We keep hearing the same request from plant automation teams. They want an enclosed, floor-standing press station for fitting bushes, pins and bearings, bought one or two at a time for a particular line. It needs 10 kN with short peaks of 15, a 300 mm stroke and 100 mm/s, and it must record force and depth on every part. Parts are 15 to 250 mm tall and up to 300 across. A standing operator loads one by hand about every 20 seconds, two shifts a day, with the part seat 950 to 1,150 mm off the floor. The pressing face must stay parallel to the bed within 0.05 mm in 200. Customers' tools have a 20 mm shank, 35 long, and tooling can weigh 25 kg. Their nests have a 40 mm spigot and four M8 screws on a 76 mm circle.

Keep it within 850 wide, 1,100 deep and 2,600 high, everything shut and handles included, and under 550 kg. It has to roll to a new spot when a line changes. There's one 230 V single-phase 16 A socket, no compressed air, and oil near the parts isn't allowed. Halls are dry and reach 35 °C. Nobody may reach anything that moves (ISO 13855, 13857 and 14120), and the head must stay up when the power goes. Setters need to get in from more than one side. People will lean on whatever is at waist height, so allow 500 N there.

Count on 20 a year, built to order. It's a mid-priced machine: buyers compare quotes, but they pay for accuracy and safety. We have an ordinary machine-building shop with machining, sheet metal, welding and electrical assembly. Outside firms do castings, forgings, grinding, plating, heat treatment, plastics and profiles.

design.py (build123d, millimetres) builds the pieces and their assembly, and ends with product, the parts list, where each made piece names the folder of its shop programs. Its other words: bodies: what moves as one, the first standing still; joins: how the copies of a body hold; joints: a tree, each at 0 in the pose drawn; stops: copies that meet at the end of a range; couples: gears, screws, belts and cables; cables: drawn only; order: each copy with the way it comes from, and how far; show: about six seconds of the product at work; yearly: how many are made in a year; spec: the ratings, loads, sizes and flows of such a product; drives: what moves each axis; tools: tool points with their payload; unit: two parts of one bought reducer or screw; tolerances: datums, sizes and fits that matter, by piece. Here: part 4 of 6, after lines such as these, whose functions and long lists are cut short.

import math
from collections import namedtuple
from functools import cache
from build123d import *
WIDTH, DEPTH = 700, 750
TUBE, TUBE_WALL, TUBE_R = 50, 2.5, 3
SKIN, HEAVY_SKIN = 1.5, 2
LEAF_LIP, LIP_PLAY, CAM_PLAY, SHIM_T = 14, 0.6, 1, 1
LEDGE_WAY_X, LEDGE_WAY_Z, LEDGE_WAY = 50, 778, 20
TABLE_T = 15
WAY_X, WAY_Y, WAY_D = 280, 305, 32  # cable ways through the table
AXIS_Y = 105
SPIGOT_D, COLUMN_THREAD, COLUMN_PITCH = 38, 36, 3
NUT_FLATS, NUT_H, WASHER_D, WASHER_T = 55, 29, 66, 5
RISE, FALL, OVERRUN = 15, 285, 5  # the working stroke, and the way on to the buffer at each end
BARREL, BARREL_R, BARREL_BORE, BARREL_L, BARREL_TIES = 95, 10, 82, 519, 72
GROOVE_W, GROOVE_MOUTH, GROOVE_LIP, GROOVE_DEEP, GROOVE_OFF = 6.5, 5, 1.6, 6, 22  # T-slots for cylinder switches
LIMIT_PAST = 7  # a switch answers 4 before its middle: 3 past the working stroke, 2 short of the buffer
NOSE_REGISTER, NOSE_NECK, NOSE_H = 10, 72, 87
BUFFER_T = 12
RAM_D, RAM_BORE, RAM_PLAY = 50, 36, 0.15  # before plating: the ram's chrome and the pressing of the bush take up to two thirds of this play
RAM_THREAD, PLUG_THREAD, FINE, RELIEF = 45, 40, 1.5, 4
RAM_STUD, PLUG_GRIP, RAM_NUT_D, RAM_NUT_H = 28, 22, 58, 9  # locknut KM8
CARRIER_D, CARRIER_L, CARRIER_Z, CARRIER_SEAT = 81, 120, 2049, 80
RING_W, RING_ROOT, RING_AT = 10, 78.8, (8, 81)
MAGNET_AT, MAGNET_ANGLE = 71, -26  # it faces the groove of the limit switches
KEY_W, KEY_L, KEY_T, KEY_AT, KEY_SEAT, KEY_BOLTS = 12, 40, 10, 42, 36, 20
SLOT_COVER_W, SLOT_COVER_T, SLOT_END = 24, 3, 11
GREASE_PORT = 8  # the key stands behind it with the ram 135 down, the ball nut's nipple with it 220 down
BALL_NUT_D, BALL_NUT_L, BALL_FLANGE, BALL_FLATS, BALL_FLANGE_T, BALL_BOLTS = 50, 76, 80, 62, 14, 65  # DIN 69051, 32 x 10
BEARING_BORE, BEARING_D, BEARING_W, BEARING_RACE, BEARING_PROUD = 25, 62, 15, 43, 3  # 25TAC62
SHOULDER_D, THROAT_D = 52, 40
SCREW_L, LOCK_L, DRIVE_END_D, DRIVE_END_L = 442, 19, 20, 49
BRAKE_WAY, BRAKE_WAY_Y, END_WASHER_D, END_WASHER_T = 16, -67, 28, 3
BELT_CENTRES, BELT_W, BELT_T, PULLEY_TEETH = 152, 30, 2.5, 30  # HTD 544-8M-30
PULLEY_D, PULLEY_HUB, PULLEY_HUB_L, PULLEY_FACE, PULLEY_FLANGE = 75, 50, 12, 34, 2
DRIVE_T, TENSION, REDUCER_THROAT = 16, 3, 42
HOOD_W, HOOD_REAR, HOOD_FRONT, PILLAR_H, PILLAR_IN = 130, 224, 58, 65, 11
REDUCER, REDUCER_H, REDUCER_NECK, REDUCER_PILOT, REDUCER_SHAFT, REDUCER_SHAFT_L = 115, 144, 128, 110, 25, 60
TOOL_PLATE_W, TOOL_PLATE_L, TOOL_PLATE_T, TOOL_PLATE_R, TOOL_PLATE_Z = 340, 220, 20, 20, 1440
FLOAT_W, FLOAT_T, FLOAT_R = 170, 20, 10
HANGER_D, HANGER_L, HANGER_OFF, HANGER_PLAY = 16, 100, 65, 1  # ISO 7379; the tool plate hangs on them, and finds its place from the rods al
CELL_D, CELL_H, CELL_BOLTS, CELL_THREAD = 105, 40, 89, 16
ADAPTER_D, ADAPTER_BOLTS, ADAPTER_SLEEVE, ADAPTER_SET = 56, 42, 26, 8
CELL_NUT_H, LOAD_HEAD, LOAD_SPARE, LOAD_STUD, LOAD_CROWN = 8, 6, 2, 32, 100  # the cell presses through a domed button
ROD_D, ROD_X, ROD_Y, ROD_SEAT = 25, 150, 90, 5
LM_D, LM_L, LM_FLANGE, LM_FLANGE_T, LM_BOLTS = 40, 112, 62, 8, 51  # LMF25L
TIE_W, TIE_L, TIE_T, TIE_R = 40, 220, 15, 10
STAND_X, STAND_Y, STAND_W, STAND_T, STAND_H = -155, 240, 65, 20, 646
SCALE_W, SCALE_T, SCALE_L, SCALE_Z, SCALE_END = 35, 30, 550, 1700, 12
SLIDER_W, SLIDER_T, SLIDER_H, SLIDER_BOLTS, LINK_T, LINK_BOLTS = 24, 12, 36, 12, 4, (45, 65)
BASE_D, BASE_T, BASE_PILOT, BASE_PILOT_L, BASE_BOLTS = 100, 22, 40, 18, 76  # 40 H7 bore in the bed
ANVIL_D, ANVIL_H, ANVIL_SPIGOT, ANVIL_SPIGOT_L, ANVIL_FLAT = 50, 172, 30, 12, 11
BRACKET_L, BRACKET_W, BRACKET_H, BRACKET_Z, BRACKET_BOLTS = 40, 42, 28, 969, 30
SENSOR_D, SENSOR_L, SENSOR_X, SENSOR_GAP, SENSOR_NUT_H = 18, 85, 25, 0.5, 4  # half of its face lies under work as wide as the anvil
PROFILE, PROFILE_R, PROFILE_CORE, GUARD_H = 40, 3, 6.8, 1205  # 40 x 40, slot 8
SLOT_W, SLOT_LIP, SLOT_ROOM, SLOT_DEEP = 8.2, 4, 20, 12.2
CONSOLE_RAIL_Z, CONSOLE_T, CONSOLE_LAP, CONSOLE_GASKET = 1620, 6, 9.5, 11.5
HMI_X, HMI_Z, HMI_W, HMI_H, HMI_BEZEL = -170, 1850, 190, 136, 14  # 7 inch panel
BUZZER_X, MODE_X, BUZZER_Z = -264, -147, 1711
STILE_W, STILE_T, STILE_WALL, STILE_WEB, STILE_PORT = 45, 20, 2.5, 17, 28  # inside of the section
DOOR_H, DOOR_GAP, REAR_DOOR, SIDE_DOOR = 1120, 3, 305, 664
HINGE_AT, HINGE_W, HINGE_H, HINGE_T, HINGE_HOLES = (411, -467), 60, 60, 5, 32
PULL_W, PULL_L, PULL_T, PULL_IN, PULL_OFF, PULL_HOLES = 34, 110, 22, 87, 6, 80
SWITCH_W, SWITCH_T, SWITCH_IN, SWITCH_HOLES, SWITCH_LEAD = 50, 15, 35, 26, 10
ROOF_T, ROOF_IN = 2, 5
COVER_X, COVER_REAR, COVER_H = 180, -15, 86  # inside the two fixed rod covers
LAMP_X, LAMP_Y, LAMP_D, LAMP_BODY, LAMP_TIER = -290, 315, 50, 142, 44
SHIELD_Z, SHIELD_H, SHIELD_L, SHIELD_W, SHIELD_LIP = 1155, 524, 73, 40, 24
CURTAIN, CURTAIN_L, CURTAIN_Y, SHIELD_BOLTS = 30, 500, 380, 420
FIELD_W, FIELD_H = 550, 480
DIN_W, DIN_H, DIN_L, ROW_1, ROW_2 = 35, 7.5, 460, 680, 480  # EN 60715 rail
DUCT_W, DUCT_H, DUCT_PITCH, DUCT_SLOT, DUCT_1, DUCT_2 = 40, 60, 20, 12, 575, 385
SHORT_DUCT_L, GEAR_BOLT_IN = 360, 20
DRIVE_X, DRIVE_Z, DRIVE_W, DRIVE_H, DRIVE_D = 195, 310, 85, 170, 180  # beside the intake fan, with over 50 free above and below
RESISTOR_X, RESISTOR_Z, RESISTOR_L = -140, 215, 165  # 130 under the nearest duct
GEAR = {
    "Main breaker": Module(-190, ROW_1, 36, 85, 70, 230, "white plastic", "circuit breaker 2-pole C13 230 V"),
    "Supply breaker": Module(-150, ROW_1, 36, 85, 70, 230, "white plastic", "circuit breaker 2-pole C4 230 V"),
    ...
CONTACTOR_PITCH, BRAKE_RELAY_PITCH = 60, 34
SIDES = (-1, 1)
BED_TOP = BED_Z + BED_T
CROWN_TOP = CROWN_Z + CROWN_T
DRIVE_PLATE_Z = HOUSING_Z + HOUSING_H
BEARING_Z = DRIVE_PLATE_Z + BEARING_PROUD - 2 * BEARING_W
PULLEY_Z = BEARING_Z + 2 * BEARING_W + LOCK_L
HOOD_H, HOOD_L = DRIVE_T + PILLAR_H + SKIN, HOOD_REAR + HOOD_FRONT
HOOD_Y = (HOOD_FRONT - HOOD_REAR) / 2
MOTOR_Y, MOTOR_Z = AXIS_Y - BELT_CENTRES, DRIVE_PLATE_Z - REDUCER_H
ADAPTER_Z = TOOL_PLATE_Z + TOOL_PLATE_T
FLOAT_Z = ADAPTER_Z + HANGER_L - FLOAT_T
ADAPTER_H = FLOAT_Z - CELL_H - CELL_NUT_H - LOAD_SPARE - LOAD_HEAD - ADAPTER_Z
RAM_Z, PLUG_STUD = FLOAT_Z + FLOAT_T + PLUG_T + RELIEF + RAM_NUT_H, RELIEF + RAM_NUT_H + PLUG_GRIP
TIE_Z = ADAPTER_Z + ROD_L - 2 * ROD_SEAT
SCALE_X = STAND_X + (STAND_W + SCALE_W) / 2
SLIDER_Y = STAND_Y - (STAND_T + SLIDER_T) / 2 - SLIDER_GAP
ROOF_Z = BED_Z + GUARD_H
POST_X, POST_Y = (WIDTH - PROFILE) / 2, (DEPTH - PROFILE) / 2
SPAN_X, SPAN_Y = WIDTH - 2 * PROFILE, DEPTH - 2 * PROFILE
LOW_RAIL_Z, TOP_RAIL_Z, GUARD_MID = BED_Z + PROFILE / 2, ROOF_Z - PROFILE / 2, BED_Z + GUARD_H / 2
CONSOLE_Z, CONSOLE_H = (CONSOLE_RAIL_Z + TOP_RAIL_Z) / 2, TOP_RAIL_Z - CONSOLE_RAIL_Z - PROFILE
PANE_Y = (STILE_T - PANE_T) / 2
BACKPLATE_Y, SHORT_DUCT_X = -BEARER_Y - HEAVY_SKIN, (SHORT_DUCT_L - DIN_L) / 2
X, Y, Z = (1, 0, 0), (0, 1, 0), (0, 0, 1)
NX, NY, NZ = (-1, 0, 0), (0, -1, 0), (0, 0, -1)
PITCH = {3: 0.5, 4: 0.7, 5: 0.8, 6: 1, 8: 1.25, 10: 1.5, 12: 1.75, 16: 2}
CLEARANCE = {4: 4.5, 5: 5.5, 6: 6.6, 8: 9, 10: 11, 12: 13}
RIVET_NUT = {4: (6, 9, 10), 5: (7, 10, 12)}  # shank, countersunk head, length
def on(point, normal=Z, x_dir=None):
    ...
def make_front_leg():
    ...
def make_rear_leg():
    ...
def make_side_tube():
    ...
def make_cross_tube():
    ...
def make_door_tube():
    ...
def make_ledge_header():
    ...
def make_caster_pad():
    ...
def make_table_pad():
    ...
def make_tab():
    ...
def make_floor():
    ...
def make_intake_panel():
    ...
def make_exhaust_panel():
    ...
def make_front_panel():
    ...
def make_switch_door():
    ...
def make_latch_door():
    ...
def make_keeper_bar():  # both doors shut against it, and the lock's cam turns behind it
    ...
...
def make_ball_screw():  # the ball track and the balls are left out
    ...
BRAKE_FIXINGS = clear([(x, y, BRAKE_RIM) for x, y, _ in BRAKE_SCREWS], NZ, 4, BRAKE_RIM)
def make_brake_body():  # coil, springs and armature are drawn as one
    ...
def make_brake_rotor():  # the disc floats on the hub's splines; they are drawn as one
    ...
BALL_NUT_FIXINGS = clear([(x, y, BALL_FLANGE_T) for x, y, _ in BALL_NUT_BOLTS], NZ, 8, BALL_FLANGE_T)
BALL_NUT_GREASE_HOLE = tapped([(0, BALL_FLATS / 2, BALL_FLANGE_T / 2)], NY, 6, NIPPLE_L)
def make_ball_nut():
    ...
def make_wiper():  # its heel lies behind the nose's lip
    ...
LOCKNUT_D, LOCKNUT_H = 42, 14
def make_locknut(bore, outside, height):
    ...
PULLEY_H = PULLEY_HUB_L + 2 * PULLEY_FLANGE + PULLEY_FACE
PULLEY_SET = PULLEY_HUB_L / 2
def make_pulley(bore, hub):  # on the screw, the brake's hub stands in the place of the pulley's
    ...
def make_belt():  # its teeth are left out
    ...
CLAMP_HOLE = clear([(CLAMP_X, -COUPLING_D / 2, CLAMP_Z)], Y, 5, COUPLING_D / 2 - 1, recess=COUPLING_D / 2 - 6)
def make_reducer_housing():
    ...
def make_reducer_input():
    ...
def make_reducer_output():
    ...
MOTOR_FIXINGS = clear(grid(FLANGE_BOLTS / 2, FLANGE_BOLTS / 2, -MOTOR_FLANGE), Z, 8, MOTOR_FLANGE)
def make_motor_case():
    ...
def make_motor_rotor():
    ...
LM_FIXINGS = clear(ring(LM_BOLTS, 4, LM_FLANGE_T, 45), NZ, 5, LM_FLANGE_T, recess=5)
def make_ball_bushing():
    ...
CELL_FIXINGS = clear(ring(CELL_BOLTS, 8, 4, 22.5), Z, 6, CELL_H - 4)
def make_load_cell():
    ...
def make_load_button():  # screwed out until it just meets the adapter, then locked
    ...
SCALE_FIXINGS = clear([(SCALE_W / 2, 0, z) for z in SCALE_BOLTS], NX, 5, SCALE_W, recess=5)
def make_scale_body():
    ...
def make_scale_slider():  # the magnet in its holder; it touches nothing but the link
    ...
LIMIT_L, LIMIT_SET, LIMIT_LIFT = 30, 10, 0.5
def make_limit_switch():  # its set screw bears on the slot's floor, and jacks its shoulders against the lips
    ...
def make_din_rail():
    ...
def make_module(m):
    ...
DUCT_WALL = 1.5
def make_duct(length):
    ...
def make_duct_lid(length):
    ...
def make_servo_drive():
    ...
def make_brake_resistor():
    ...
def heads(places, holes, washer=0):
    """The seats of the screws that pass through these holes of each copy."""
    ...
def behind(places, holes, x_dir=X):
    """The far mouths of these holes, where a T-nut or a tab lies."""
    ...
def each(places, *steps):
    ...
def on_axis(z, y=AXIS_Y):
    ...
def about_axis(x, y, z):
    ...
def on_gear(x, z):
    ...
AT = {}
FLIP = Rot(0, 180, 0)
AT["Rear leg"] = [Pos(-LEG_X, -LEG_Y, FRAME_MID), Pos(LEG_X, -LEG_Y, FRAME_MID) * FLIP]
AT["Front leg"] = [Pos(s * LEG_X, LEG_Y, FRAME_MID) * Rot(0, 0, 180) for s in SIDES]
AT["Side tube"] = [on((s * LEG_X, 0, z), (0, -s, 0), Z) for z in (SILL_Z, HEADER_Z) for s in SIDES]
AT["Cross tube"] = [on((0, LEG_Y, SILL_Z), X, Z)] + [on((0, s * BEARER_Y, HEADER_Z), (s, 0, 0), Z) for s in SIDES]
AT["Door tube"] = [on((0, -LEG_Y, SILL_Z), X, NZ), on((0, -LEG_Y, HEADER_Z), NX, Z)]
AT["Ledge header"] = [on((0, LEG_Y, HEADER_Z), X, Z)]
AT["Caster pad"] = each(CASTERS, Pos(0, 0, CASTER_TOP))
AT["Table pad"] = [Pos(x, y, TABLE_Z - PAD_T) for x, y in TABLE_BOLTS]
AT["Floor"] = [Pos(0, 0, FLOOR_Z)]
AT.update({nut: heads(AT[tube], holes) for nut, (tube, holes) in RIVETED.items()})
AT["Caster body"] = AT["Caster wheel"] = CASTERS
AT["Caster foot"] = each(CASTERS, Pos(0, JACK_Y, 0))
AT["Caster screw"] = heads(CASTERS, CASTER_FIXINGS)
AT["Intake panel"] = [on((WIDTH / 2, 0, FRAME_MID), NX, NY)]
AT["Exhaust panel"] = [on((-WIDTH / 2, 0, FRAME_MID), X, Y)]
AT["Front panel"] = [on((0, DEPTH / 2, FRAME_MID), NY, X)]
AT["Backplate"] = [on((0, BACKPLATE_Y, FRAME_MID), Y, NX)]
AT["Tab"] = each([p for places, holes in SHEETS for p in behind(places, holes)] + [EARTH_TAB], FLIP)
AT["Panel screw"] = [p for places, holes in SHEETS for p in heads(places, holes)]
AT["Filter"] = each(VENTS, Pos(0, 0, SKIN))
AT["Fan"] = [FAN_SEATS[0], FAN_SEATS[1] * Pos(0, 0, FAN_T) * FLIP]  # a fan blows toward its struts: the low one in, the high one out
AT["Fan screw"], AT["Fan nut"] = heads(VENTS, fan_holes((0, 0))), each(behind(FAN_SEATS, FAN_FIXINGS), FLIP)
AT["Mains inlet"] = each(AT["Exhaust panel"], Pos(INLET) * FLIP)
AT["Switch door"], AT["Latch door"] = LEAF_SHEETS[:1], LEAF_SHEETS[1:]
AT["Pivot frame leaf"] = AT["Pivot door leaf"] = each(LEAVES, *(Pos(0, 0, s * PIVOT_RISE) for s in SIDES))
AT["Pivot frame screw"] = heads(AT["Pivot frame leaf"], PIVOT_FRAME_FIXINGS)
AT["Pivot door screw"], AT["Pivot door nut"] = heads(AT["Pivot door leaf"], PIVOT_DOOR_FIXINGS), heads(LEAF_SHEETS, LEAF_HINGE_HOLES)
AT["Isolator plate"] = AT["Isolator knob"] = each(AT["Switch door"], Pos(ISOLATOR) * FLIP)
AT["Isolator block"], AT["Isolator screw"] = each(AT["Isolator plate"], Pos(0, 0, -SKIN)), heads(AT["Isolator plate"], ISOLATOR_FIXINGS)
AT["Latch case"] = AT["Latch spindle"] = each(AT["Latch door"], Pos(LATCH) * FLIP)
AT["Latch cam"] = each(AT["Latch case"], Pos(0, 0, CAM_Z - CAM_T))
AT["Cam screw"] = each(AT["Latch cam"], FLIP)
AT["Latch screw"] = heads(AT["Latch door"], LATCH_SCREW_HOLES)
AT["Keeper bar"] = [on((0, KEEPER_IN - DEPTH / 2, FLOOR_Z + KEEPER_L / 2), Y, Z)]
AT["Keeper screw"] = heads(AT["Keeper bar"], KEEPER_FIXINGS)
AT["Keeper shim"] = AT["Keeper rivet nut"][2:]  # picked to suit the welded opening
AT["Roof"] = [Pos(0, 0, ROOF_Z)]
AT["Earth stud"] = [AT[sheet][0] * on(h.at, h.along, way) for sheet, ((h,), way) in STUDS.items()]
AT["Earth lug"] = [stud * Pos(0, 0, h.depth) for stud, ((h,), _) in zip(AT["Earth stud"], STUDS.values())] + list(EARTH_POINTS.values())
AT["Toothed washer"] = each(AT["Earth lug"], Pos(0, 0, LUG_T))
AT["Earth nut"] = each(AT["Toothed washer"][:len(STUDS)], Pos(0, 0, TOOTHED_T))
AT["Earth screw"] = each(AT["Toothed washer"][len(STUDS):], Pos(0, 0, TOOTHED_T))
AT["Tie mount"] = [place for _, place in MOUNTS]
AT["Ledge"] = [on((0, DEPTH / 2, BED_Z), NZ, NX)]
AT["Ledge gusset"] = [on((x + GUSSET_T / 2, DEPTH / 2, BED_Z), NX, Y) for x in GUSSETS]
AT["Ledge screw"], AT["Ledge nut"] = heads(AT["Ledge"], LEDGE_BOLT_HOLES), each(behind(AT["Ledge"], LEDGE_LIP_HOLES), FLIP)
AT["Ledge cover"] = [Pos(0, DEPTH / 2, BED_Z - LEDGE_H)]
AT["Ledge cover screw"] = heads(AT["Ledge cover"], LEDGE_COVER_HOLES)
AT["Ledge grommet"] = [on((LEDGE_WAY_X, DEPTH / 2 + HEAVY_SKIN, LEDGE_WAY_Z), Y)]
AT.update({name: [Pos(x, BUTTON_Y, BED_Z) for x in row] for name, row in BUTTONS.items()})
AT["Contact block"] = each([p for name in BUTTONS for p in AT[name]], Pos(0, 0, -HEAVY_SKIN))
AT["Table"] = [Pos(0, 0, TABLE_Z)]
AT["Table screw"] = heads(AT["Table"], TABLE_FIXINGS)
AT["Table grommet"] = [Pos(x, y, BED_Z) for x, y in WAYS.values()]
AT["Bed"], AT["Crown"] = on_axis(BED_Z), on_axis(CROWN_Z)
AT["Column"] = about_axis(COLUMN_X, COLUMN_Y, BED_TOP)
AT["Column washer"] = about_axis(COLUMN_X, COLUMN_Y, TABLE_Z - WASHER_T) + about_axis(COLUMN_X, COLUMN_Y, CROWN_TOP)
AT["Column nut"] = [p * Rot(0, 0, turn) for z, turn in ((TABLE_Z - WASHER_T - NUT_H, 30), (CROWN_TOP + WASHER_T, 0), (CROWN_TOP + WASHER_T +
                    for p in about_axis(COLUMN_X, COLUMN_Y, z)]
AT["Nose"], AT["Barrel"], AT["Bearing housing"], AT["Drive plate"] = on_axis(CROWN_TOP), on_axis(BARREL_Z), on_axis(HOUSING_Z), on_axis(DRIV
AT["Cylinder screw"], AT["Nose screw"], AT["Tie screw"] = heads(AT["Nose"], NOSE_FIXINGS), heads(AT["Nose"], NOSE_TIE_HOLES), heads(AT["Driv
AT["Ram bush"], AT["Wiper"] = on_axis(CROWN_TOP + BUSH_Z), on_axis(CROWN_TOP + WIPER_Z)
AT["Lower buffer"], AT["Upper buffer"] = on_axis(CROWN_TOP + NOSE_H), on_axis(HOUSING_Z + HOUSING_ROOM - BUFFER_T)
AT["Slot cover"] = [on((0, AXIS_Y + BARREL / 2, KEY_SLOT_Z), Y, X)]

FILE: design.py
AT["Slot cover screw"], AT["Port plug"] = heads(AT["Slot cover"], SLOT_COVER_HOLES), each(AT["Slot cover"], Pos(0, 0, SLOT_COVER_T))
AT["Limit switch"] = [Pos(BARREL / 2, AXIS_Y - GROOVE_OFF, CARRIER_Z + MAGNET_AT + z) for z in (RISE + LIMIT_PAST, -FALL - LIMIT_PAST)]
AT["Limit screw"] = each(AT["Limit switch"], on((0, 0, LIMIT_SET), X))
AT["Ram"], AT["Nut carrier"], AT["Ball nut"] = on_axis(RAM_Z), on_axis(CARRIER_Z), on_axis(CARRIER_Z + CARRIER_L)
AT["Ball nut screw"] = heads(AT["Ball nut"], BALL_NUT_FIXINGS)
AT["Nut nipple"], AT["Nose nipple"] = heads(AT["Ball nut"], BALL_NUT_GREASE_HOLE), heads(AT["Nose"], NOSE_GREASE_HOLE)
AT["Guide ring"] = each(AT["Nut carrier"], *(Pos(0, 0, z) for z in RING_AT))
AT["Magnet"] = behind(AT["Nut carrier"], CARRIER_MAGNET_HOLE, Z)
AT["Guide key"] = each(AT["Nut carrier"], on((0, KEY_SEAT, KEY_AT), Y, Z))
AT["Key screw"] = heads(AT["Guide key"], KEY_HOLES)
AT["Ball screw"] = each(on_axis(BEARING_Z), Rot(0, 0, 180))
AT["Bearing inner ring"] = AT["Bearing outer ring"] = on_axis(BEARING_Z) + on_axis(BEARING_Z + BEARING_W)
AT["Locknut"] = AT["Thrust ring"] = on_axis(BEARING_Z + 2 * BEARING_W)
AT["Screw pulley"], AT["Reducer pulley"] = each(on_axis(PULLEY_Z), Rot(0, 0, 180)), on_axis(PULLEY_Z, MOTOR_Y)
AT["Screw key"] = AT["Brake rotor"] = AT["Screw pulley"]
AT["Reducer key"], AT["Pulley set screw"] = AT["Reducer pulley"], each(AT["Reducer pulley"], on((0, -REDUCER_SHAFT / 2 - 12, PULLEY_SET), NY))
AT["End washer"], AT["End screw"] = on_axis(PULLEY_Z + PULLEY_H), on_axis(PULLEY_Z + PULLEY_H + END_WASHER_T)
AT["Brake body"], AT["Brake grommet"] = (each(AT["Drive plate"], Pos(0, y, DRIVE_T)) for y in (0, BRAKE_WAY_Y))
AT["Brake screw"] = heads(AT["Brake body"], BRAKE_FIXINGS)
AT["Belt"] = on_axis(PULLEY_Z + PULLEY_H - PULLEY_FLANGE - PULLEY_FACE / 2, AXIS_Y - BELT_CENTRES / 2)
AT["Reducer housing"] = AT["Reducer input"] = AT["Reducer output"] = AT["Motor case"] = AT["Motor rotor"] = on_axis(MOTOR_Z, MOTOR_Y)
AT["Tension bar"], AT["Tension block"] = (each(AT["Drive plate"], Pos(0, y, DRIVE_T)) for y in (TENSION_BAR_Y, TENSION_BLOCK_Y))
AT["Reducer washer"] = each(AT["Drive plate"], *(Pos(x, y, DRIVE_T) for x, y, _ in REDUCER_SLOTS[1::2])) + heads(AT["Tension bar"], TENSION_BAR_HOLES)
AT["Reducer screw"], AT["Tension bar screw"] = (each(pair, Pos(0, 0, 1.6)) for pair in (AT["Reducer washer"][:2], AT["Reducer washer"][2:]))
AT["Tension block screw"], AT["Draw screw"] = heads(AT["Tension block"], TENSION_BLOCK_HOLES), heads(AT["Tension block"], DRAW_HOLE)
AT["Motor screw"], AT["Clamp screw"] = heads(AT["Motor case"], MOTOR_FIXINGS), heads(AT["Reducer input"], CLAMP_HOLE)
AT["Pillar"] = each(AT["Drive plate"], *(Pos(x, y + HOOD_Y, DRIVE_T) for x, y, _ in PILLARS))
AT["Belt cover"] = each(on_axis(DRIVE_PLATE_Z + HOOD_H, AXIS_Y + HOOD_Y), FLIP)
AT["Belt cover screw"] = heads(AT["Belt cover"], HOOD_HOLES)

AT["Ram plug"], AT["Float plate"], AT["Load cell"] = on_axis(FLOAT_Z + FLOAT_T), on_axis(FLOAT_Z), each(on_axis(FLOAT_Z - CELL_H), Rot(0, 0, -90))
AT["Cell adapter"], AT["Tool plate"], AT["Press tool"] = on_axis(ADAPTER_Z), on_axis(TOOL_PLATE_Z), on_axis(TOOL_PLATE_Z)
AT["Ram locknut"], AT["Cell nut"], AT["Load button"] = on_axis(RAM_Z - RAM_NUT_H), on_axis(FLOAT_Z - CELL_H - CELL_NUT_H), on_axis(ADAPTER_Z + ADAPTER_H)
AT["Plug screw"], AT["Cell screw"] = heads(AT["Ram plug"], PLUG_HOLES), heads(AT["Load cell"], CELL_FIXINGS)
AT["Adapter screw"], AT["Rod screw"] = heads(AT["Tool plate"], ADAPTER_FIXINGS), heads(AT["Tool plate"], ROD_FIXINGS)
AT["Tool set screw"] = each(AT["Cell adapter"], on((0, -TOOL_NECK / 2 - 16, ADAPTER_SET), NY))
AT["Hanger"] = about_axis(HANGER_OFF, HANGER_OFF, ADAPTER_Z)
AT["Cable clip"] = [AT[plate][0] * on(h.at, out, along) for plate, (h,), out, along in (("Tool plate", TOOL_PLATE_CLIP_HOLE, NX, NY), ("Crown", CROWN_CLIP_HOLE, NY, NX))]
AT["Clip screw"] = heads(AT["Cable clip"], CLIP_FIXING)
AT["Guide rod"], AT["Ball bushing"] = about_axis(ROD_X, ROD_Y, ADAPTER_Z - ROD_SEAT), about_axis(ROD_X, ROD_Y, CROWN_TOP - LM_FLANGE_T)
AT["Bushing screw"] = heads(AT["Ball bushing"], LM_FIXINGS)
AT["Tie bar"] = [Pos(s * ROD_X, AXIS_Y, TIE_Z) * Rot(0, 0, 90) for s in SIDES]
AT["Tie bar screw"] = heads(AT["Tie bar"], TIE_FIXINGS)
AT["Stand foot"], AT["Scale stand"] = [Pos(STAND_X, STAND_Y, CROWN_TOP)], [on((STAND_X, STAND_Y - STAND_T / 2, STAND_Z), Y, Z)]
AT["Foot screw"], AT["Stand screw"] = heads(AT["Stand foot"], STAND_FOOT_FIXINGS), heads(AT["Stand foot"], STAND_FOOT_TIES)
AT["Scale body"], AT["Scale slider"] = [Pos(SCALE_X, STAND_Y, SCALE_Z)], [Pos(SCALE_X, SLIDER_Y, TIE_Z + TIE_T + LINK_T)]
AT["Scale link"] = [Pos(-ROD_X, AXIS_Y, TIE_Z + TIE_T)]
AT["Scale screw"] = heads(AT["Scale body"], SCALE_FIXINGS)
AT["Link screw"], AT["Slider screw"] = heads(AT["Scale link"], LINK_FIXINGS), heads(AT["Scale link"], LINK_SLIDER_HOLES)

AT["Fixture base"], AT["Anvil"], AT["Locating pin"] = on_axis(BED_TOP), on_axis(ANVIL_Z), on_axis(ANVIL_Z + ANVIL_H)
AT["Base screw"], AT["Anvil screw"] = heads(AT["Fixture base"], BASE_FIXINGS), each(on_axis(BED_TOP - BASE_PILOT_L), FLIP)
AT["Sensor bracket"] = [Pos(ANVIL_FLAT, AXIS_Y, BRACKET_Z)]
AT["Bracket screw"] = heads(AT["Sensor bracket"], BRACKET_FIXINGS)
AT["Part sensor"] = [Pos(SENSOR_X, AXIS_Y, ANVIL_Z + ANVIL_H - SENSOR_GAP - SENSOR_L)]
AT["Sensor nut"] = [Pos(SENSOR_X, AXIS_Y, BRACKET_Z + BRACKET_H) * Rot(0, 0, 30)]

AT["Rear post"], AT["Front post"] = ([Pos(s * POST_X, y, GUARD_MID) for s in SIDES] for y in (-POST_Y, POST_Y))
AT["Low cross rail"] = [on((0, s * POST_Y, LOW_RAIL_Z), X, Z) for s in SIDES]
AT["Cross rail"] = [on((0, y, z), X, Z) for y, z in ((POST_Y, CONSOLE_RAIL_Z), (-POST_Y, TOP_RAIL_Z), (POST_Y, TOP_RAIL_Z))]
AT["Low side rail"], AT["Side rail"] = ([on((s * POST_X, 0, z), Y, Z) for s in SIDES] for z in (LOW_RAIL_Z, TOP_RAIL_Z))
RAIL_KINDS = {"Low cross rail": CROSS_RAIL_HOLES, "Low side rail": SIDE_RAIL_HOLES, "Cross rail": CROSS_RAIL_HOLES, "Side rail": SIDE_RAIL_HOLES}
AT["Rail screw"] = [p for rail, holes in RAIL_KINDS.items() for p in heads(AT[rail], holes, SLOT_LIP)]
AT["Rail foot screw"] = heads(AT["Low cross rail"], rail_feet(SPAN_X)) + heads(AT["Low side rail"], rail_feet(SPAN_Y))
AT["Upper pane"], AT["Lower pane"] = ([on((0, DEPTH / 2, SHIELD_Z + s * FIELD_H / 2), Y, (-s, 0, 0))] for s in (1, -1))
FRONT_PANES = [(AT["Upper pane"], UPPER_PANE_HOLES), (AT["Lower pane"], LOWER_PANE_HOLES)]
AT["Pane screw"] = [p for pane, holes in FRONT_PANES for p in heads(pane, holes)]
AT["Pane rail nut"] = [p for pane, holes in FRONT_PANES for p in behind(pane, holes[:2])]
AT["Pane post nut"] = [p for pane, holes in FRONT_PANES for p in behind(pane, holes[2:], Y)]
AT["Roof screw"], AT["Roof nut"] = heads(AT["Roof"], ROOF_HOLES), behind(AT["Roof"], ROOF_HOLES[:4]) + behind(AT["Roof"], ROOF_HOLES[4:], Y)
AT["Right rod cover"], AT["Left rod cover"] = (each(AT["Roof"], Pos(0, 0, ROOF_T + height)) for height in (COVER_H, LEFT_COVER_H))
AT["Rod cover screw"] = heads(AT["Right rod cover"], RIGHT_COVER_FIXINGS) + heads(AT["Left rod cover"], LEFT_COVER_FIXINGS)
AT["Rod cover nut"] = each(behind(AT["Roof"], ROOF_NUT_HOLES) + behind(AT["Right rod cover"], LAP_NUT_HOLES), FLIP)
AT["Lamp base"] = [Pos(LAMP_X, LAMP_Y, ROOF_Z + ROOF_T)]
AT["Green tier"], AT["Amber tier"], AT["Red tier"], AT["Lamp cap"] = (each(AT["Lamp base"], Pos(0, 0, LAMP_BODY + k * LAMP_TIER)) for k in range(4))
CONSOLE_Y = POST_Y + CONSOLE_T / 2
AT["Console"] = AT["Console gasket"] = [on((0, CONSOLE_Y, CONSOLE_Z), NY, X)]
AT["Touch panel"] = AT["Touch screen"] = [on((HMI_X, CONSOLE_Y, HMI_Z), Y, NX)]
AT["Touch panel screw"] = heads(AT["Console"], CONSOLE_HOLES)
AT["Buzzer"], AT["Mode switch"] = ([on((x, CONSOLE_Y, BUZZER_Z), Y, NX)] for x in (BUZZER_X, MODE_X))
AT["Contact block"] += each(AT["Mode switch"], Pos(0, 0, -CONSOLE_T))
AT["Ring nut"] = [AT[name][0] * Pos(0, 0, -t) * FLIP for name, t in (("Mains inlet", SKIN), ("Lamp base", ROOF_T), ("Buzzer", CONSOLE_T))]
AT["Curtain shield"] = [on((s * SPAN_X / 2, SPAN_Y / 2, SHIELD_Z), (-s, 0, 0), Y) for s in SIDES]
AT["Shield screw"], AT["Shield nut"] = heads(AT["Curtain shield"], SHIELD_FIXINGS), behind(AT["Curtain shield"], SHIELD_FIXINGS, Y)
AT["Light curtain"] = each(AT["Curtain shield"], Pos(CURTAIN_Y - SPAN_Y / 2, 0, HEAVY_SKIN))
AT["Curtain screw"] = heads(AT["Curtain shield"], CURTAIN_FIXINGS)

Door = namedtuple("Door", "name kind width place outward")
DOORS = [Door("rear left door", "Rear", REAR_DOOR, on((-SPAN_X / 2, -DEPTH / 2, GUARD_MID), Z, X), NY),
         Door("rear right door", "Rear", REAR_DOOR, on((SPAN_X / 2, -DEPTH / 2, GUARD_MID), NZ, NX), NY),
         Door("left door", "Side", SIDE_DOOR, on((-WIDTH / 2, -SPAN_Y / 2, GUARD_MID), NZ, Y), NX),
         Door("right door", "Side", SIDE_DOOR, on((WIDTH / 2, -SPAN_Y / 2, GUARD_MID), Z, Y), X)]
AT["Hinge stile"] = [d.place * Pos(DOOR_GAP, 0, 0) for d in DOORS]
AT["Free stile"] = [d.place * Pos(DOOR_GAP + d.width, 0, 0) * FLIP for d in DOORS]
for kind in ("Rear", "Side"):
    AT[f"{kind} door rail"] = [d.place * Pos(DOOR_GAP + d.width / 2, 0, s * DOOR_H / 2) * Rot(0, 90 * s, 0) for d in DOORS if d.kind == kind for s in SIDES]
    AT[f"{kind} pane"] = AT[f"{kind} gasket"] = [d.place * on((DOOR_GAP + d.width / 2, PANE_Y, 0), Y, X) for d in DOORS if d.kind == kind]
AT["Corner screw"] = heads([p for pair in zip(AT["Hinge stile"], AT["Free stile"]) for p in pair], CORNER_HOLES)
AT["Pull"] = [d.place * on((DOOR_GAP + d.width - PULL_IN, PANE_Y, 0), NY, X) for d in DOORS]
AT["Pull screw"] = heads(AT["Rear pane"], pane_holes(REAR_DOOR)) + heads(AT["Side pane"], pane_holes(SIDE_DOOR))
AT["Hinge post leaf"] = AT["Hinge door leaf"] = each([d.place for d in DOORS], *(Pos(0, 0, z) for z in HINGE_AT))
AT["Hinge post screw"], AT["Hinge nut"] = heads(AT["Hinge post leaf"], POST_LEAF_HOLES), behind(AT["Hinge post leaf"], POST_LEAF_HOLES, Z)
AT["Hinge door screw"] = heads(AT["Hinge door leaf"], DOOR_LEAF_HOLES)


def on_rail(d, from_edge, level):
    """On the inner face of the rail over (level 1) or under (-1) a door, so far from the door's free edge; -y points to the door."""
    spot = (d.place * Pos(DOOR_GAP + d.width - from_edge, PROFILE, 0)).position + (0, 0, level * (TOP_RAIL_Z - GUARD_MID))
    return on(spot, -Vector(d.outward), Vector(d.outward).cross(Vector(Z)) * level)


AT["Door stop"] = [on_rail(d, STILE_W / 2, level) for d in DOORS for level in SIDES]
AT["Stop screw"], AT["Stop nut"] = heads(AT["Door stop"], STOP_FIXINGS), behind(AT["Door stop"], STOP_FIXINGS)
AT["Door buffer"] = heads(AT["Door stop"], STOP_THREAD)
AT["Door switch"] = AT["Switch actuator"] = [on_rail(d, STILE_W + SWITCH_IN, 1) for d in DOORS]
AT["Switch screw"], AT["Switch nut"] = heads(AT["Door switch"], SWITCH_FIXINGS), behind(AT["Door switch"], SWITCH_FIXINGS)
AT["Actuator screw"] = heads(AT["Switch actuator"], ACTUATOR_FIXINGS)

AT["DIN rail"] = [on_gear(0, z) for z in (ROW_1, ROW_2)]
AT["Duct"] = AT["Duct lid"] = [on_gear(0, DUCT_1)]
AT["Short duct"] = AT["Short duct lid"] = [on_gear(SHORT_DUCT_X, DUCT_2)]
AT.update({name: [on_gear(m.x, m.row)] for name, m in GEAR.items()})
AT["Contactor"] = each(AT["Contactor"], Pos(0, 0, 0), Pos(CONTACTOR_PITCH, 0, 0))
AT["Brake relay"] = each(AT["Brake relay"], Pos(0, 0, 0), Pos(BRAKE_RELAY_PITCH, 0, 0))
AT["Servo drive"], AT["Brake resistor"] = [on_gear(DRIVE_X, DRIVE_Z)], [on_gear(RESISTOR_X, RESISTOR_Z)]
AT["Gear screw"] = [on_gear(x, z) * Pos(0, 0, t) for bolts, t in ((DIN_BOLTS, 1), (DUCT_BOLTS, DUCT_WALL), (DRIVE_BOLTS + RESISTOR_BOLTS, 4)) for x, z in bolts]
AT["Gear nut"] = each(behind(AT["Backplate"], GEAR_NUT_HOLES), FLIP)


def placed(name, piece):
    return [place * piece for place in AT[name]]


# Every screw on the cylinder, the head and the lock, both locknuts, the thrust ring, the cell's nut and the ram's thread in the carrier take medium threadlocker.
SCREWS = {
    "Caster screw": ("ISO7380", 8, 12), "Panel screw": ("ISO7380", 5, 8), "Fan screw": ("ISO7380", 4, 20), "Pivot frame screw": ("ISO7380", 4, 12),
    "Pivot door screw": ("ISO10642", 4, 10), "Cam screw": ("ISO7380", 5, 10), "Latch screw": ("ISO7380", 4, 6), "Keeper screw": ("ISO7380", 5, 16),
    "Earth screw": ("ISO7380", 5, 8), "Ledge screw": ("ISO4762", 5, 12), "Ledge cover screw": ("ISO7380", 4, 6), "Table screw": ("ISO10642", 10, 25),
    "Cylinder screw": ("ISO4762", 12, 45), "Nose screw": ("ISO4762", 10, 35), "Tie screw": ("ISO4762", 10, 90), "Slot cover screw": ("ISO7380", 4, 8),
    "Ball nut screw": ("ISO4762", 8, 30), "Key screw": ("ISO4762", 4, 10), "Pulley set screw": ("ISO4026", 6, 12), "Reducer screw": ("ISO4762", 8, 30),
    "Motor screw": ("ISO4762", 8, 25), "Belt cover screw": ("ISO7380", 4, 8), "Plug screw": ("ISO10642", 8, 25), "Cell screw": ("ISO4762", 6, 50),
    "Adapter screw": ("ISO4762", 5, 25), "Rod screw": ("ISO10642", 10, 35), "Tool set screw": ("ISO4026", 6, 16), "Bushing screw": ("ISO4762", 5, 12),
    "Tie bar screw": ("ISO4762", 10, 30), "Foot screw": ("ISO4762", 8, 25), "Stand screw": ("ISO10642", 8, 30), "Scale screw": ("ISO4762", 5, 40),
    "Link screw": ("ISO4762", 5, 16), "Slider screw": ("ISO4762", 4, 12), "Base screw": ("ISO4762", 8, 25), "Anvil screw": ("ISO4762", 12, 50),
    "Bracket screw": ("ISO4762", 5, 50), "Rail foot screw": ("ISO4762", 6, 40), "Rail screw": ("ISO7380", 8, 20), "Roof screw": ("ISO7380", 5, 12),
    "Touch panel screw": ("ISO7380", 4, 12), "Shield screw": ("ISO7380", 5, 12), "Curtain screw": ("ISO7380", 4, 8), "Corner screw": ("ISO4762", 6, 50),
    "Pull screw": ("ISO7380", 5, 12), "Hinge post screw": ("ISO10642", 5, 16), "Hinge door screw": ("ISO10642", 5, 16), "Switch screw": ("ISO4762", 5, 20),
    "Actuator screw": ("ISO4762", 5, 20), "Gear screw": ("ISO7380", 4, 8), "Clamp screw": ("ISO4762", 5, 16), "Pane screw": ("ISO7380", 5, 16),
    "Tension bar screw": ("ISO4762", 8, 45), "Tension block screw": ("ISO4762", 5, 25), "Draw screw": ("ISO4762", 6, 25), "Limit screw": ("ISO4026", 3, GROOVE_DEEP),
    "Clip screw": ("ISO7380", 4, 10), "Brake screw": ("ISO4762", 4, 20), "End screw": ("ISO7380", 6, 16), "Isolator screw": ("ISO7380", 4, 16),
    "Stop screw": ("ISO10642", 5, 16), "Rod cover screw": ("ISO7380", 4, 8),
}


def screws(name):
    standard, d, length = SCREWS[name]
    return placed(name, {"ISO4762": make_cap_screw, "ISO7380": make_button_screw, "ISO10642": make_flat_screw, "ISO4026": make_set_screw}[standard](d, length))


if __name__ == "__main__":
    assembly = Compound(children=[
        *placed("Rear leg", make_rear_leg()),  # Rear leg
        *placed("Front leg", make_front_leg()),  # Front leg
        *placed("Side tube", make_side_tube()),  # Side tube
        *placed("Cross tube", make_cross_tube()),  # Cross tube
        *placed("Door tube", make_door_tube()),  # Door tube
        *placed("Ledge header", make_ledge_header()),  # Ledge header
        *placed("Caster pad", make_caster_pad()),  # Caster pad
        *placed("Table pad", make_table_pad()),  # Table pad
        *placed("Tab", make_tab()),  # Tab
        *placed("Floor", make_floor()),  # Floor

        *placed("Intake panel", make_intake_panel()),  # Intake panel
        *placed("Exhaust panel", make_exhaust_panel()),  # Exhaust panel
        *placed("Front panel", make_front_panel()),  # Front panel
        *placed("Switch door", make_switch_door()),  # Switch door
        *placed("Latch door", make_latch_door()),  # Latch door
        *placed("Keeper bar", make_keeper_bar()),  # Keeper bar
        *placed("Ledge", make_ledge()),  # Ledge
        *placed("Ledge gusset", make_ledge_gusset()),  # Ledge gusset
        *placed("Ledge cover", make_ledge_cover()),  # Ledge cover
        *placed("Backplate", make_backplate()),  # Backplate
        *placed("Table", make_table()),  # Table
        *placed("Bed", make_bed()),  # Bed
        *placed("Crown", make_crown()),  # Crown
        *placed("Column", make_column()),  # Column
        *placed("Barrel", make_barrel()),  # Barrel
        *placed("Slot cover", make_slot_cover()),  # Slot cover
        *placed("Nose", make_nose()),  # Nose
        *placed("Ram bush", make_ram_bush()),  # Ram bush
        *placed("Ram", make_ram()),  # Ram
        *placed("Ram plug", make_ram_plug()),  # Ram plug
        *placed("Nut carrier", make_nut_carrier()),  # Nut carrier
        *placed("Guide key", make_guide_key()),  # Guide key
        *placed("Bearing housing", make_bearing_housing()),  # Bearing housing
        *placed("Thrust ring", make_thrust_ring()),  # Thrust ring
        *placed("Drive plate", make_drive_plate()),  # Drive plate
        *placed("Tension bar", make_tension_bar()),  # Tension bar
        *placed("Tension block", make_tension_block()),  # Tension block
        *placed("Belt cover", make_belt_cover()),  # Belt cover
        *placed("Float plate", make_float_plate()),  # Float plate
        *placed("Tool plate", make_tool_plate()),  # Tool plate
        *placed("Cell adapter", make_cell_adapter()),  # Cell adapter
        *placed("Press tool", make_press_tool()),  # Press tool
        *placed("Guide rod", make_guide_rod()),  # Guide rod
        *placed("Tie bar", make_tie_bar()),  # Tie bar
        *placed("Scale stand", make_scale_stand()),  # Scale stand
        *placed("Stand foot", make_stand_foot()),  # Stand foot
        *placed("Scale link", make_scale_link()),  # Scale link
        *placed("Fixture base", make_fixture_base()),  # Fixture base
        *placed("Anvil", make_anvil()),  # Anvil
        *placed("Locating pin", make_locating_pin()),  # Locating pin
        *placed("Sensor bracket", make_sensor_bracket()),  # Sensor bracket
        *placed("Rear post", make_rear_post()),  # Rear post
        *placed("Front post", make_front_post()),  # Front post
        *placed("Cross rail", make_cross_rail()),  # Cross rail
        *placed("Side rail", make_side_rail()),  # Side rail
        *placed("Low cross rail", make_low_cross_rail()),  # Low cross rail
        *placed("Low side rail", make_low_side_rail()),  # Low side rail
        *placed("Hinge stile", make_hinge_stile()),  # Hinge stile
        *placed("Free stile", make_free_stile()),  # Free stile
        *placed("Rear door rail", make_rear_door_rail()),  # Rear door rail
        *placed("Side door rail", make_side_door_rail()),  # Side door rail
        *placed("Rear pane", make_rear_pane()),  # Rear pane
        *placed("Side pane", make_side_pane()),  # Side pane
        *placed("Upper pane", make_upper_pane()),  # Upper pane
        *placed("Lower pane", make_lower_pane()),  # Lower pane
        *placed("Roof", make_roof()),  # Roof
        *placed("Right rod cover", make_right_rod_cover()),  # Right rod cover
        *placed("Left rod cover", make_left_rod_cover()),  # Left rod cover
        *placed("Console", make_console()),  # Console
        *placed("Curtain shield", make_curtain_shield()),  # Curtain shield
        *placed("Door stop", make_door_stop()),  # Door stop
        *placed("Caster body", make_caster_body()),  # Caster body
        *placed("Caster wheel", make_caster_wheel()),  # Caster wheel
        *placed("Caster foot", make_caster_foot()),  # Caster foot
        *placed("Filter", make_filter()),  # Filter
        *placed("Fan", make_fan()),  # Fan
        *placed("Pivot frame leaf", make_pivot_frame_leaf()),  # Pivot frame leaf
        *placed("Pivot door leaf", make_pivot_door_leaf()),  # Pivot door leaf
        *placed("Isolator plate", make_isolator_plate()),  # Isolator plate
        *placed("Isolator knob", make_isolator_knob()),  # Isolator knob
        *placed("Latch case", make_latch_case()),  # Latch case
        *placed("Latch spindle", make_latch_spindle()),  # Latch spindle
        *placed("Latch cam", make_latch_cam()),  # Latch cam
        *placed("Earth lug", make_earth_lug()),  # Earth lug
        *placed("Ball screw", make_ball_screw()),  # Ball screw
        *placed("Ball nut", make_ball_nut()),  # Ball nut
        *placed("Locknut", make_locknut(BEARING_BORE, LOCKNUT_D, LOCKNUT_H)),  # Locknut
        *placed("Ram locknut", make_locknut(PLUG_THREAD, RAM_NUT_D, RAM_NUT_H)),  # Ram locknut
        *placed("Cell nut", make_nut(CELL_THREAD, 24, CELL_NUT_H)),  # Cell nut
        *placed("Pivot rivet nut", make_rivet_nut(4)),  # Pivot rivet nut
        *placed("Keeper rivet nut", make_rivet_nut(5)),  # Keeper rivet nut
        *placed("Ledge rivet nut", make_rivet_nut(5)),  # Ledge rivet nut
        *placed("Ledge nut", make_clinch_nut()),  # Ledge nut
        *placed("Gear nut", make_clinch_nut()),  # Gear nut
        *placed("Rod cover nut", make_clinch_nut()),  # Rod cover nut
        *placed("Fan nut", make_nylon_insert_nut()),  # Fan nut
        *placed("Pivot door nut", make_nylon_insert_nut()),  # Pivot door nut
        *placed("Keeper shim", make_ring(5.3, 10, SHIM_T)),  # Keeper shim
        *placed("Belt", make_belt()),  # Belt
        *placed("Brake body", make_brake_body()),  # Brake body
        *placed("Brake rotor", make_brake_rotor()),  # Brake rotor
        *placed("Brake grommet", make_grommet(BRAKE_WAY, DRIVE_T)),  # Brake grommet
        *placed("End washer", make_ring(CLEARANCE[6], END_WASHER_D, END_WASHER_T)),  # End washer
        *placed("Reducer housing", make_reducer_housing()),  # Reducer housing
        *placed("Reducer input", make_reducer_input()),  # Reducer input
        *placed("Reducer output", make_reducer_output()),  # Reducer output
        *placed("Motor case", make_motor_case()),  # Motor case
        *placed("Motor rotor", make_motor_rotor()),  # Motor rotor
        *placed("Pillar", make_pillar()),  # Pillar
        *placed("Limit switch", make_limit_switch()),  # Limit switch
        *placed("Load cell", make_load_cell()),  # Load cell
        *placed("Load button", make_load_button()),  # Load button
        *placed("Cable clip", make_cable_clip()),  # Cable clip
        *placed("Nut nipple", make_nipple(True)),  # Nut nipple
        *placed("Nose nipple", make_nipple(False)),  # Nose nipple
        *placed("Port plug", make_grommet(GREASE_PORT, SLOT_COVER_T)),  # Port plug
        *placed("Hanger", make_hanger()),  # Hanger
        *placed("Ball bushing", make_ball_bushing()),  # Ball bushing
        *placed("Scale body", make_scale_body()),  # Scale body
        *placed("Scale slider", make_scale_slider()),  # Scale slider
        *placed("Lamp base", make_lamp_base()),  # Lamp base
        *placed("Lamp cap", make_lamp_cap()),  # Lamp cap
        *placed("Touch panel", make_touch_panel()),  # Touch panel
        *placed("Touch screen", make_touch_screen()),  # Touch screen
        *placed("Light curtain", make_light_curtain()),  # Light curtain
        *placed("Pull", make_pull()),  # Pull
        *placed("Hinge post leaf", make_hinge_post_leaf()),  # Hinge post leaf
        *placed("Hinge door leaf", make_hinge_door_leaf()),  # Hinge door leaf
        *placed("Door switch", make_door_switch()),  # Door switch
        *placed("Switch actuator", make_switch_actuator()),  # Switch actuator
        *placed("Door buffer", make_door_buffer()),  # Door buffer
        *placed("DIN rail", make_din_rail()),  # DIN rail
        *placed("Duct", make_duct(DIN_L)),  # Duct
        *placed("Duct lid", make_duct_lid(DIN_L)),  # Duct lid
        *placed("Short duct", make_duct(SHORT_DUCT_L)),  # Short duct
        *placed("Short duct lid", make_duct_lid(SHORT_DUCT_L)),  # Short duct lid
        *placed("Servo drive", make_servo_drive()),  # Servo drive
        *placed("Brake resistor", make_brake_resistor()),  # Brake resistor
        *placed("Mains inlet", make_inlet()),  # Mains inlet
        *placed("Isolator block", make_isolator_block()),  # Isolator block
        *placed("Contact block", make_contact_block()),  # Contact block
        *placed("Start button", make_button(40, 20)),  # Start button
        *placed("Stop button", make_button(40, 30)),  # Stop button
        *placed("Reset button", make_button(BEZEL, 20)),  # Reset button
        *placed("Buzzer", make_button(BEZEL, 10, CONSOLE_T + 12, keyed=False)),  # Buzzer
        *placed("Mode switch", make_mode_switch()),  # Mode switch
        *placed("Ring nut", make_nut(NECK, 28, 6)),  # Ring nut
        *placed("Earth stud", make_pin(5, 12)),  # Earth stud
        *placed("Earth nut", make_nut(5, 8, 4.7)),  # Earth nut
        *placed("Toothed washer", make_ring(5.3, 10, TOOTHED_T)),  # Toothed washer
        *placed("Tie mount", make_tie_mount()),  # Tie mount
        *placed("Ledge grommet", make_grommet(LEDGE_WAY, TUBE + HEAVY_SKIN)),  # Ledge grommet
        *placed("Table grommet", make_grommet(WAY_D, TABLE_T)),  # Table grommet
        *placed("Column washer", make_ring(COLUMN_THREAD + 1, WASHER_D, WASHER_T)),  # Column washer
        *placed("Column nut", make_nut(COLUMN_THREAD, NUT_FLATS, NUT_H)),  # Column nut
        *placed("Wiper", make_wiper()),  # Wiper
        *placed("Lower buffer", make_ring(RAM_D + 2, NOSE_NECK - 2, BUFFER_T)),  # Lower buffer
        *placed("Upper buffer", make_ring(THROAT_D, BALL_NUT_D + 1, BUFFER_T)),  # Upper buffer
        *placed("Guide ring", make_ring(RING_ROOT, BARREL_BORE - 0.1, RING_W)),  # Guide ring
        *placed("Magnet", make_pin(10, 3)),  # Magnet
        *placed("Bearing inner ring", make_ring(BEARING_BORE, BEARING_RACE, BEARING_W)),  # Bearing inner ring
        *placed("Bearing outer ring", make_ring(BEARING_RACE + 0.1, BEARING_D, BEARING_W)),  # Bearing outer ring
        *placed("Screw pulley", make_pulley(DRIVE_END_D, hub=False)),  # Screw pulley
        *placed("Reducer pulley", make_pulley(REDUCER_SHAFT, hub=True)),  # Reducer pulley
        *placed("Screw key", make_shaft_key(DRIVE_END_D)),  # Screw key
        *placed("Reducer key", make_shaft_key(REDUCER_SHAFT)),  # Reducer key
        *placed("Reducer washer", make_ring(8.4, 16, 1.6)),  # Reducer washer
        *placed("Part sensor", make_pin(SENSOR_D, SENSOR_L)),  # Part sensor
        *placed("Sensor nut", make_nut(SENSOR_D, 24, SENSOR_NUT_H)),  # Sensor nut
        *placed("Green tier", make_lamp_tier()),  # Green tier
        *placed("Amber tier", make_lamp_tier()),  # Amber tier
        *placed("Red tier", make_lamp_tier()),  # Red tier
        *placed("Rear gasket", make_door_gasket(REAR_DOOR)),  # Rear gasket
        *placed("Side gasket", make_door_gasket(SIDE_DOOR)),  # Side gasket
        *placed("Console gasket", make_console_gasket()),  # Console gasket
        *placed("Roof nut", make_t_nut()),  # Roof nut
        *placed("Shield nut", make_t_nut()),  # Shield nut
        *placed("Hinge nut", make_t_nut()),  # Hinge nut
        *placed("Switch nut", make_t_nut()),  # Switch nut
        *placed("Stop nut", make_t_nut()),  # Stop nut
        *placed("Pane rail nut", make_t_nut()),  # Pane rail nut
        *placed("Pane post nut", make_t_nut()),  # Pane post nut
        *placed("Main breaker", make_module(GEAR["Main breaker"])),  # Main breaker
        *placed("Supply breaker", make_module(GEAR["Supply breaker"])),  # Supply breaker
        *placed("Contactor", make_module(GEAR["Contactor"])),  # Contactor
        *placed("Power supply", make_module(GEAR["Power supply"])),  # Power supply
        *placed("Control breaker", make_module(GEAR["Control breaker"])),  # Control breaker
        *placed("Safety relay", make_module(GEAR["Safety relay"])),  # Safety relay
        *placed("Earth terminals", make_module(GEAR["Earth terminals"])),  # Earth terminals
        *placed("Mains filter", make_module(GEAR["Mains filter"])),  # Mains filter
        *placed("Brake relay", make_module(GEAR["Brake relay"])),  # Brake relay
        *placed("Controller", make_module(GEAR["Controller"])),  # Controller
        *placed("Cell amplifier", make_module(GEAR["Cell amplifier"])),  # Cell amplifier
        *placed("Terminals", make_module(GEAR["Terminals"])),  # Terminals
        *screws("Caster screw"),  # Caster screw
        *screws("Panel screw"),  # Panel screw
        *screws("Fan screw"),  # Fan screw
        *screws("Pivot frame screw"),  # Pivot frame screw
        *screws("Pivot door screw"),  # Pivot door screw
        *screws("Cam screw"),  # Cam screw
        *screws("Latch screw"),  # Latch screw
        *screws("Keeper screw"),  # Keeper screw
        *screws("Earth screw"),  # Earth screw
        *screws("Ledge screw"),  # Ledge screw
        *screws("Ledge cover screw"),  # Ledge cover screw
        *screws("Table screw"),  # Table screw
        *screws("Cylinder screw"),  # Cylinder screw
        *screws("Nose screw"),  # Nose screw
        *screws("Tie screw"),  # Tie screw
        *screws("Slot cover screw"),  # Slot cover screw
        *screws("Ball nut screw"),  # Ball nut screw
        *screws("Key screw"),  # Key screw
        *screws("Pulley set screw"),  # Pulley set screw
        *screws("Reducer screw"),  # Reducer screw
        *screws("Motor screw"),  # Motor screw
        *screws("Belt cover screw"),  # Belt cover screw
        *screws("Plug screw"),  # Plug screw
        *screws("Cell screw"),  # Cell screw
        *screws("Adapter screw"),  # Adapter screw
        *screws("Rod screw"),  # Rod screw
        *screws("Tool set screw"),  # Tool set screw
        *screws("Bushing screw"),  # Bushing screw
        *screws("Tie bar screw"),  # Tie bar screw
        *screws("Foot screw"),  # Foot screw
        *screws("Stand screw"),  # Stand screw
        *screws("Scale screw"),  # Scale screw
        *screws("Link screw"),  # Link screw
        *screws("Slider screw"),  # Slider screw
        *screws("Base screw"),  # Base screw
        *screws("Anvil screw"),  # Anvil screw
        *screws("Bracket screw"),  # Bracket screw
        *screws("Rail foot screw"),  # Rail foot screw
        *screws("Rail screw"),  # Rail screw
        *screws("Roof screw"),  # Roof screw
        *screws("Touch panel screw"),  # Touch panel screw
        *screws("Shield screw"),  # Shield screw
        *screws("Curtain screw"),  # Curtain screw
        *screws("Corner screw"),  # Corner screw
        *screws("Pull screw"),  # Pull screw
        *screws("Hinge post screw"),  # Hinge post screw
        *screws("Hinge door screw"),  # Hinge door screw
        *screws("Switch screw"),  # Switch screw
        *screws("Actuator screw"),  # Actuator screw
        *screws("Gear screw"),  # Gear screw
        *screws("Clamp screw"),  # Clamp screw
        *screws("Pane screw"),  # Pane screw
        *screws("Tension bar screw"),  # Tension bar screw
        *screws("Tension block screw"),  # Tension block screw
        *screws("Draw screw"),  # Draw screw
        *screws("Limit screw"),  # Limit screw
        *screws("Clip screw"),  # Clip screw
        *screws("Brake screw"),  # Brake screw
        *screws("End screw"),  # End screw
        *screws("Isolator screw"),  # Isolator screw
        *screws("Stop screw"),  # Stop screw
        *screws("Rod cover screw"),  # Rod cover screw
    ])


# ==== The product
def copies(*names):
    return [f"{name}-{k + 1}" for name in names for k in range(len(AT[name]))]


def share(k, count, *names):
    """The k-th of count equal shares of the copies of each name."""
    return [c for name in names for n in [len(AT[name]) // count] for c in copies(name)[k * n:(k + 1) * n]]


def place_of(copy):
    name, _, k = copy.rpartition("-")
    return AT[name][int(k) - 1]


def nearest(copy, *names):
    """The copy of these names that stands next to the given one."""
    return min(copies(*names), key=lambda c: (place_of(c).position - place_of(copy).position).length)


def made(names, material, finish):
    return {name: {"folder": name.lower().replace(" ", "_"), "material": material, "finish": finish} for name in names}


def bought(name, material, finish, grams, threads=()):
    return {"bought": name, "material": material, "finish": finish, "grams": grams, **({"threads": list(threads)} if threads else {})}

def thread(male, d, z0, z1, pitch=None):
    return {"male": male, "d": d, "pitch": pitch or PITCH[d], "from": [0, 0, z0], "to": [0, 0, z1]}


def threads(holes):
    return [{"male": False, "d": h.tap, "pitch": PITCH.get(h.tap, h.tap - h.d), "from": list(h.at), "to": list(Vector(h.at) + Vector(h.along) * h.thread)} for h in holes]


def neck_thread(length):
    return [thread(True, NECK, 0, -length, FINE)]


CHARCOAL, PALE, BLACK_STEEL = "#3a4148 paint", "#d5dde2 paint", "blackened steel"
STEEL, ALLOY, EXTRUDED, SHEET_ALLOY = "mild steel S235", "aluminium 6061-T6", "aluminium 6063-T6", "aluminium 5052-H32"
WELDMENT = ["Rear leg", "Front leg", "Side tube", "Cross tube", "Door tube", "Ledge header", "Caster pad", "Table pad", "Tab", "Floor"]
CASTER, GUARD_HINGE, PIVOT = "levelling caster 80 x 100, 300 kg", "profile hinge 60 x 60, die-cast", "cabinet pin hinge, 180 degrees"
ISOLATOR_UNIT, LATCH_UNIT, LAMP_UNIT = "isolator handle 67 x 67, red and yellow, with detent", "flush cabinet lock 30 x 120, with detent", "tower lamp 50 mm 24 V 3 W LED, folding base"
MOTOR_UNIT = "AC servo motor 110 frame 230 V 1200 W, 4 N m, 3000 rpm, with 24 V holding brake and 20-bit absolute encoder"
REDUCER_UNIT, SCREW_UNIT = "planetary reducer 115 frame 5:1, for 1500 N radial load 53 mm out from its face", "ball screw 32 x 10 C5 with DIN 69051 nut, ends machined"
BEARING_UNIT, SCALE_UNIT = "sealed angular-contact screw bearing 25TAC62, 25 x 62 x 15", "magnetostrictive displacement transducer 24 V, 450 mm, with floating magnet"
BRAKE_UNIT = "spring-applied holding brake 95 x 16, 5 N m, released by 24 V 14 W, hub bore 20 with keyway"
HMI_UNIT, BLOCK_THREAD = "touch panel 7 inch 24 V 8 W, with M4 brass inserts", [thread(False, NECK, 0, -NECK_GRIP - 3, FINE)]

PIECES = {
    **made(WELDMENT, STEEL, CHARCOAL),
    **made(["Intake panel", "Exhaust panel", "Front panel", "Switch door", "Latch door", "Ledge", "Ledge gusset", "Ledge cover"], "steel DC01", CHARCOAL),
    **made(["Keeper bar"], STEEL, CHARCOAL),
    **made(["Backplate"], "galvanised steel DX51D", "zinc steel"),
    **made(["Curtain shield"], "steel DC01", "#d2a400 paint"),
    **made(["Table", "Bed", "Crown", "Float plate"], STEEL, "chrome"),
    **made(["Column", "Ram"], "steel C45", "chrome"),
    **made(["Guide rod"], "hardened shaft steel", "chrome"),
    **made(["Ram plug", "Fixture base", "Anvil"], "steel C45", BLACK_STEEL),
    **made(["Cell adapter", "Locating pin"], "alloy steel 42CrMo4", BLACK_STEEL),
    **made(["Press tool"], "tool steel O1", "steel"),
    **made(["Ram bush", "Guide key"], "phosphor bronze", "bronze"),
    **made(["Nut carrier"], "aluminium 7075-T6", "aluminium"),
    **made(["Nose", "Bearing housing", "Tool plate", "Tie bar", "Scale stand", "Stand foot"], ALLOY, "aluminium"),
    **made(["Drive plate"], ALLOY, "black anodised aluminium"),
    **made(["Sensor bracket"], ALLOY, "black paint"),
    **made(["Barrel", "Rear post", "Front post", "Cross rail", "Side rail", "Hinge stile", "Free stile", "Rear door rail", "Side door rail"], EXTRUDED, "aluminium"),
    **made(["Slot cover", "Roof", "Scale link"], SHEET_ALLOY, "aluminium"),
    **made(["Belt cover"], SHEET_ALLOY, PALE),
    **made(["Rear pane", "Side pane"], "PC", "clear"),
    **made(["Console"], "acrylic", "#a3b6bd plastic"),
    **made(["Upper pane", "Lower pane"], "PC", "clear"),
    **made(["Low cross rail", "Low side rail"], EXTRUDED, "aluminium"),
    **made(["Tension bar", "Tension block"], ALLOY, "aluminium"),
    **made(["Thrust ring"], "steel C45", BLACK_STEEL),
    **made(["Door stop"], STEEL, "zinc steel"),
    **made(["Right rod cover", "Left rod cover"], SHEET_ALLOY, "aluminium"),
    **{name: {"bought": f"{standard} M{d}x{length}"} for name, (standard, d, length) in SCREWS.items()},
    **{name: bought(f"{m.bought}, with DIN-rail clip", "PA6 V0", m.finish, m.grams) for name, m in GEAR.items()},
    **{name: bought("T-nut slot 8 M5, with spring ball", STEEL, "zinc steel", 14, [thread(False, 5, -0.8, -T_NUT_H)])
       for name in ("Shield nut", "Hinge nut", "Switch nut", "Stop nut", "Pane rail nut", "Pane post nut")},
    "Roof nut": bought("T-nut slot 8 M5, with spring ball and earthing teeth", STEEL, "zinc steel", 14, [thread(False, 5, -0.8, -T_NUT_H)]),
    "Earth stud": {"bought": "STUD M5x12"}, "Earth nut": {"bought": "ISO4032 M5"},
    "Reducer washer": {"bought": "ISO7089 M8"}, "Keeper shim": {"bought": "ISO7089 M5"}, "Magnet": {"bought": "MAGNET 10x3"}, "Cell nut": {"bought": "ISO4035 M16x1.5"},
    "Fan nut": {"bought": "ISO10511 M4"}, "Pivot door nut": {"bought": "ISO10511 M4"}, "Ledge nut": {"bought": "CLINCH M4"}, "Gear nut": {"bought": "CLINCH M4"},
    "Rod cover nut": {"bought": "CLINCH M4"},
    **{name: bought(f"countersunk rivet nut M{d}", STEEL, "zinc steel", grams, [thread(False, d, -RIVET_SLEEVE, -RIVET_NUT[d][2])])
       for name, d, grams in (("Pivot rivet nut", 4, 1.3), ("Keeper rivet nut", 5, 1.9), ("Ledge rivet nut", 5, 1.9))},
    "Ram locknut": bought("locknut KM8, M40 x 1.5", "steel C45", "steel", 85, [thread(False, PLUG_THREAD, 0, RAM_NUT_H, FINE)]),
    "Column nut": bought("hexagon nut M36 x 3, DIN 934", STEEL, "chrome", 390, [thread(False, COLUMN_THREAD, 0, NUT_H, COLUMN_PITCH)]),
    "Column washer": bought("plain washer 37 x 66 x 5", STEEL, "chrome", 92),
    "Ring nut": bought("panel nut M22 x 1.5", "PA6", "#c58f88 plastic", 3, [thread(False, NECK, 0, 6, FINE)]),
    "Hanger": bought("shoulder screw ISO 7379 16 x 100, M12", "alloy steel 42CrMo4", "steel", 205, [thread(True, 12, 0, -HANGER_THREAD_L)]),
    "Pillar": bought("hexagon pillar M4 x 65, male and female", STEEL, "zinc steel", 27, [thread(True, 4, 0, -8), thread(False, 4, PILLAR_H, PILLAR_H - 10)]),
    "Earth lug": bought("ring terminal M5, 4 mm2", "copper", "tin", 2), "Toothed washer": bought("toothed lock washer DIN 6798 A M5", "spring steel", "zinc steel", 0.3),
    "Tie mount": bought("self-adhesive cable tie mount 20 x 20, with its tie", "PA6", "black plastic", 2),
    "Table grommet": bought("cable grommet 32 x 15", "rubber EPDM", "black rubber", 5), "Ledge grommet": bought("cable grommet 20 x 52", "rubber EPDM", "black rubber", 7),
    "Caster body": bought(CASTER, "aluminium A380", "chrome", 900), "Caster wheel": bought(CASTER, "PA6", "dark grey plastic", 70),
    "Caster foot": bought(CASTER, "rubber NBR", "black rubber", 200),
    "Filter": bought("fan filter cassette for a 120 fan, open mat", "ABS", "white plastic", 35),
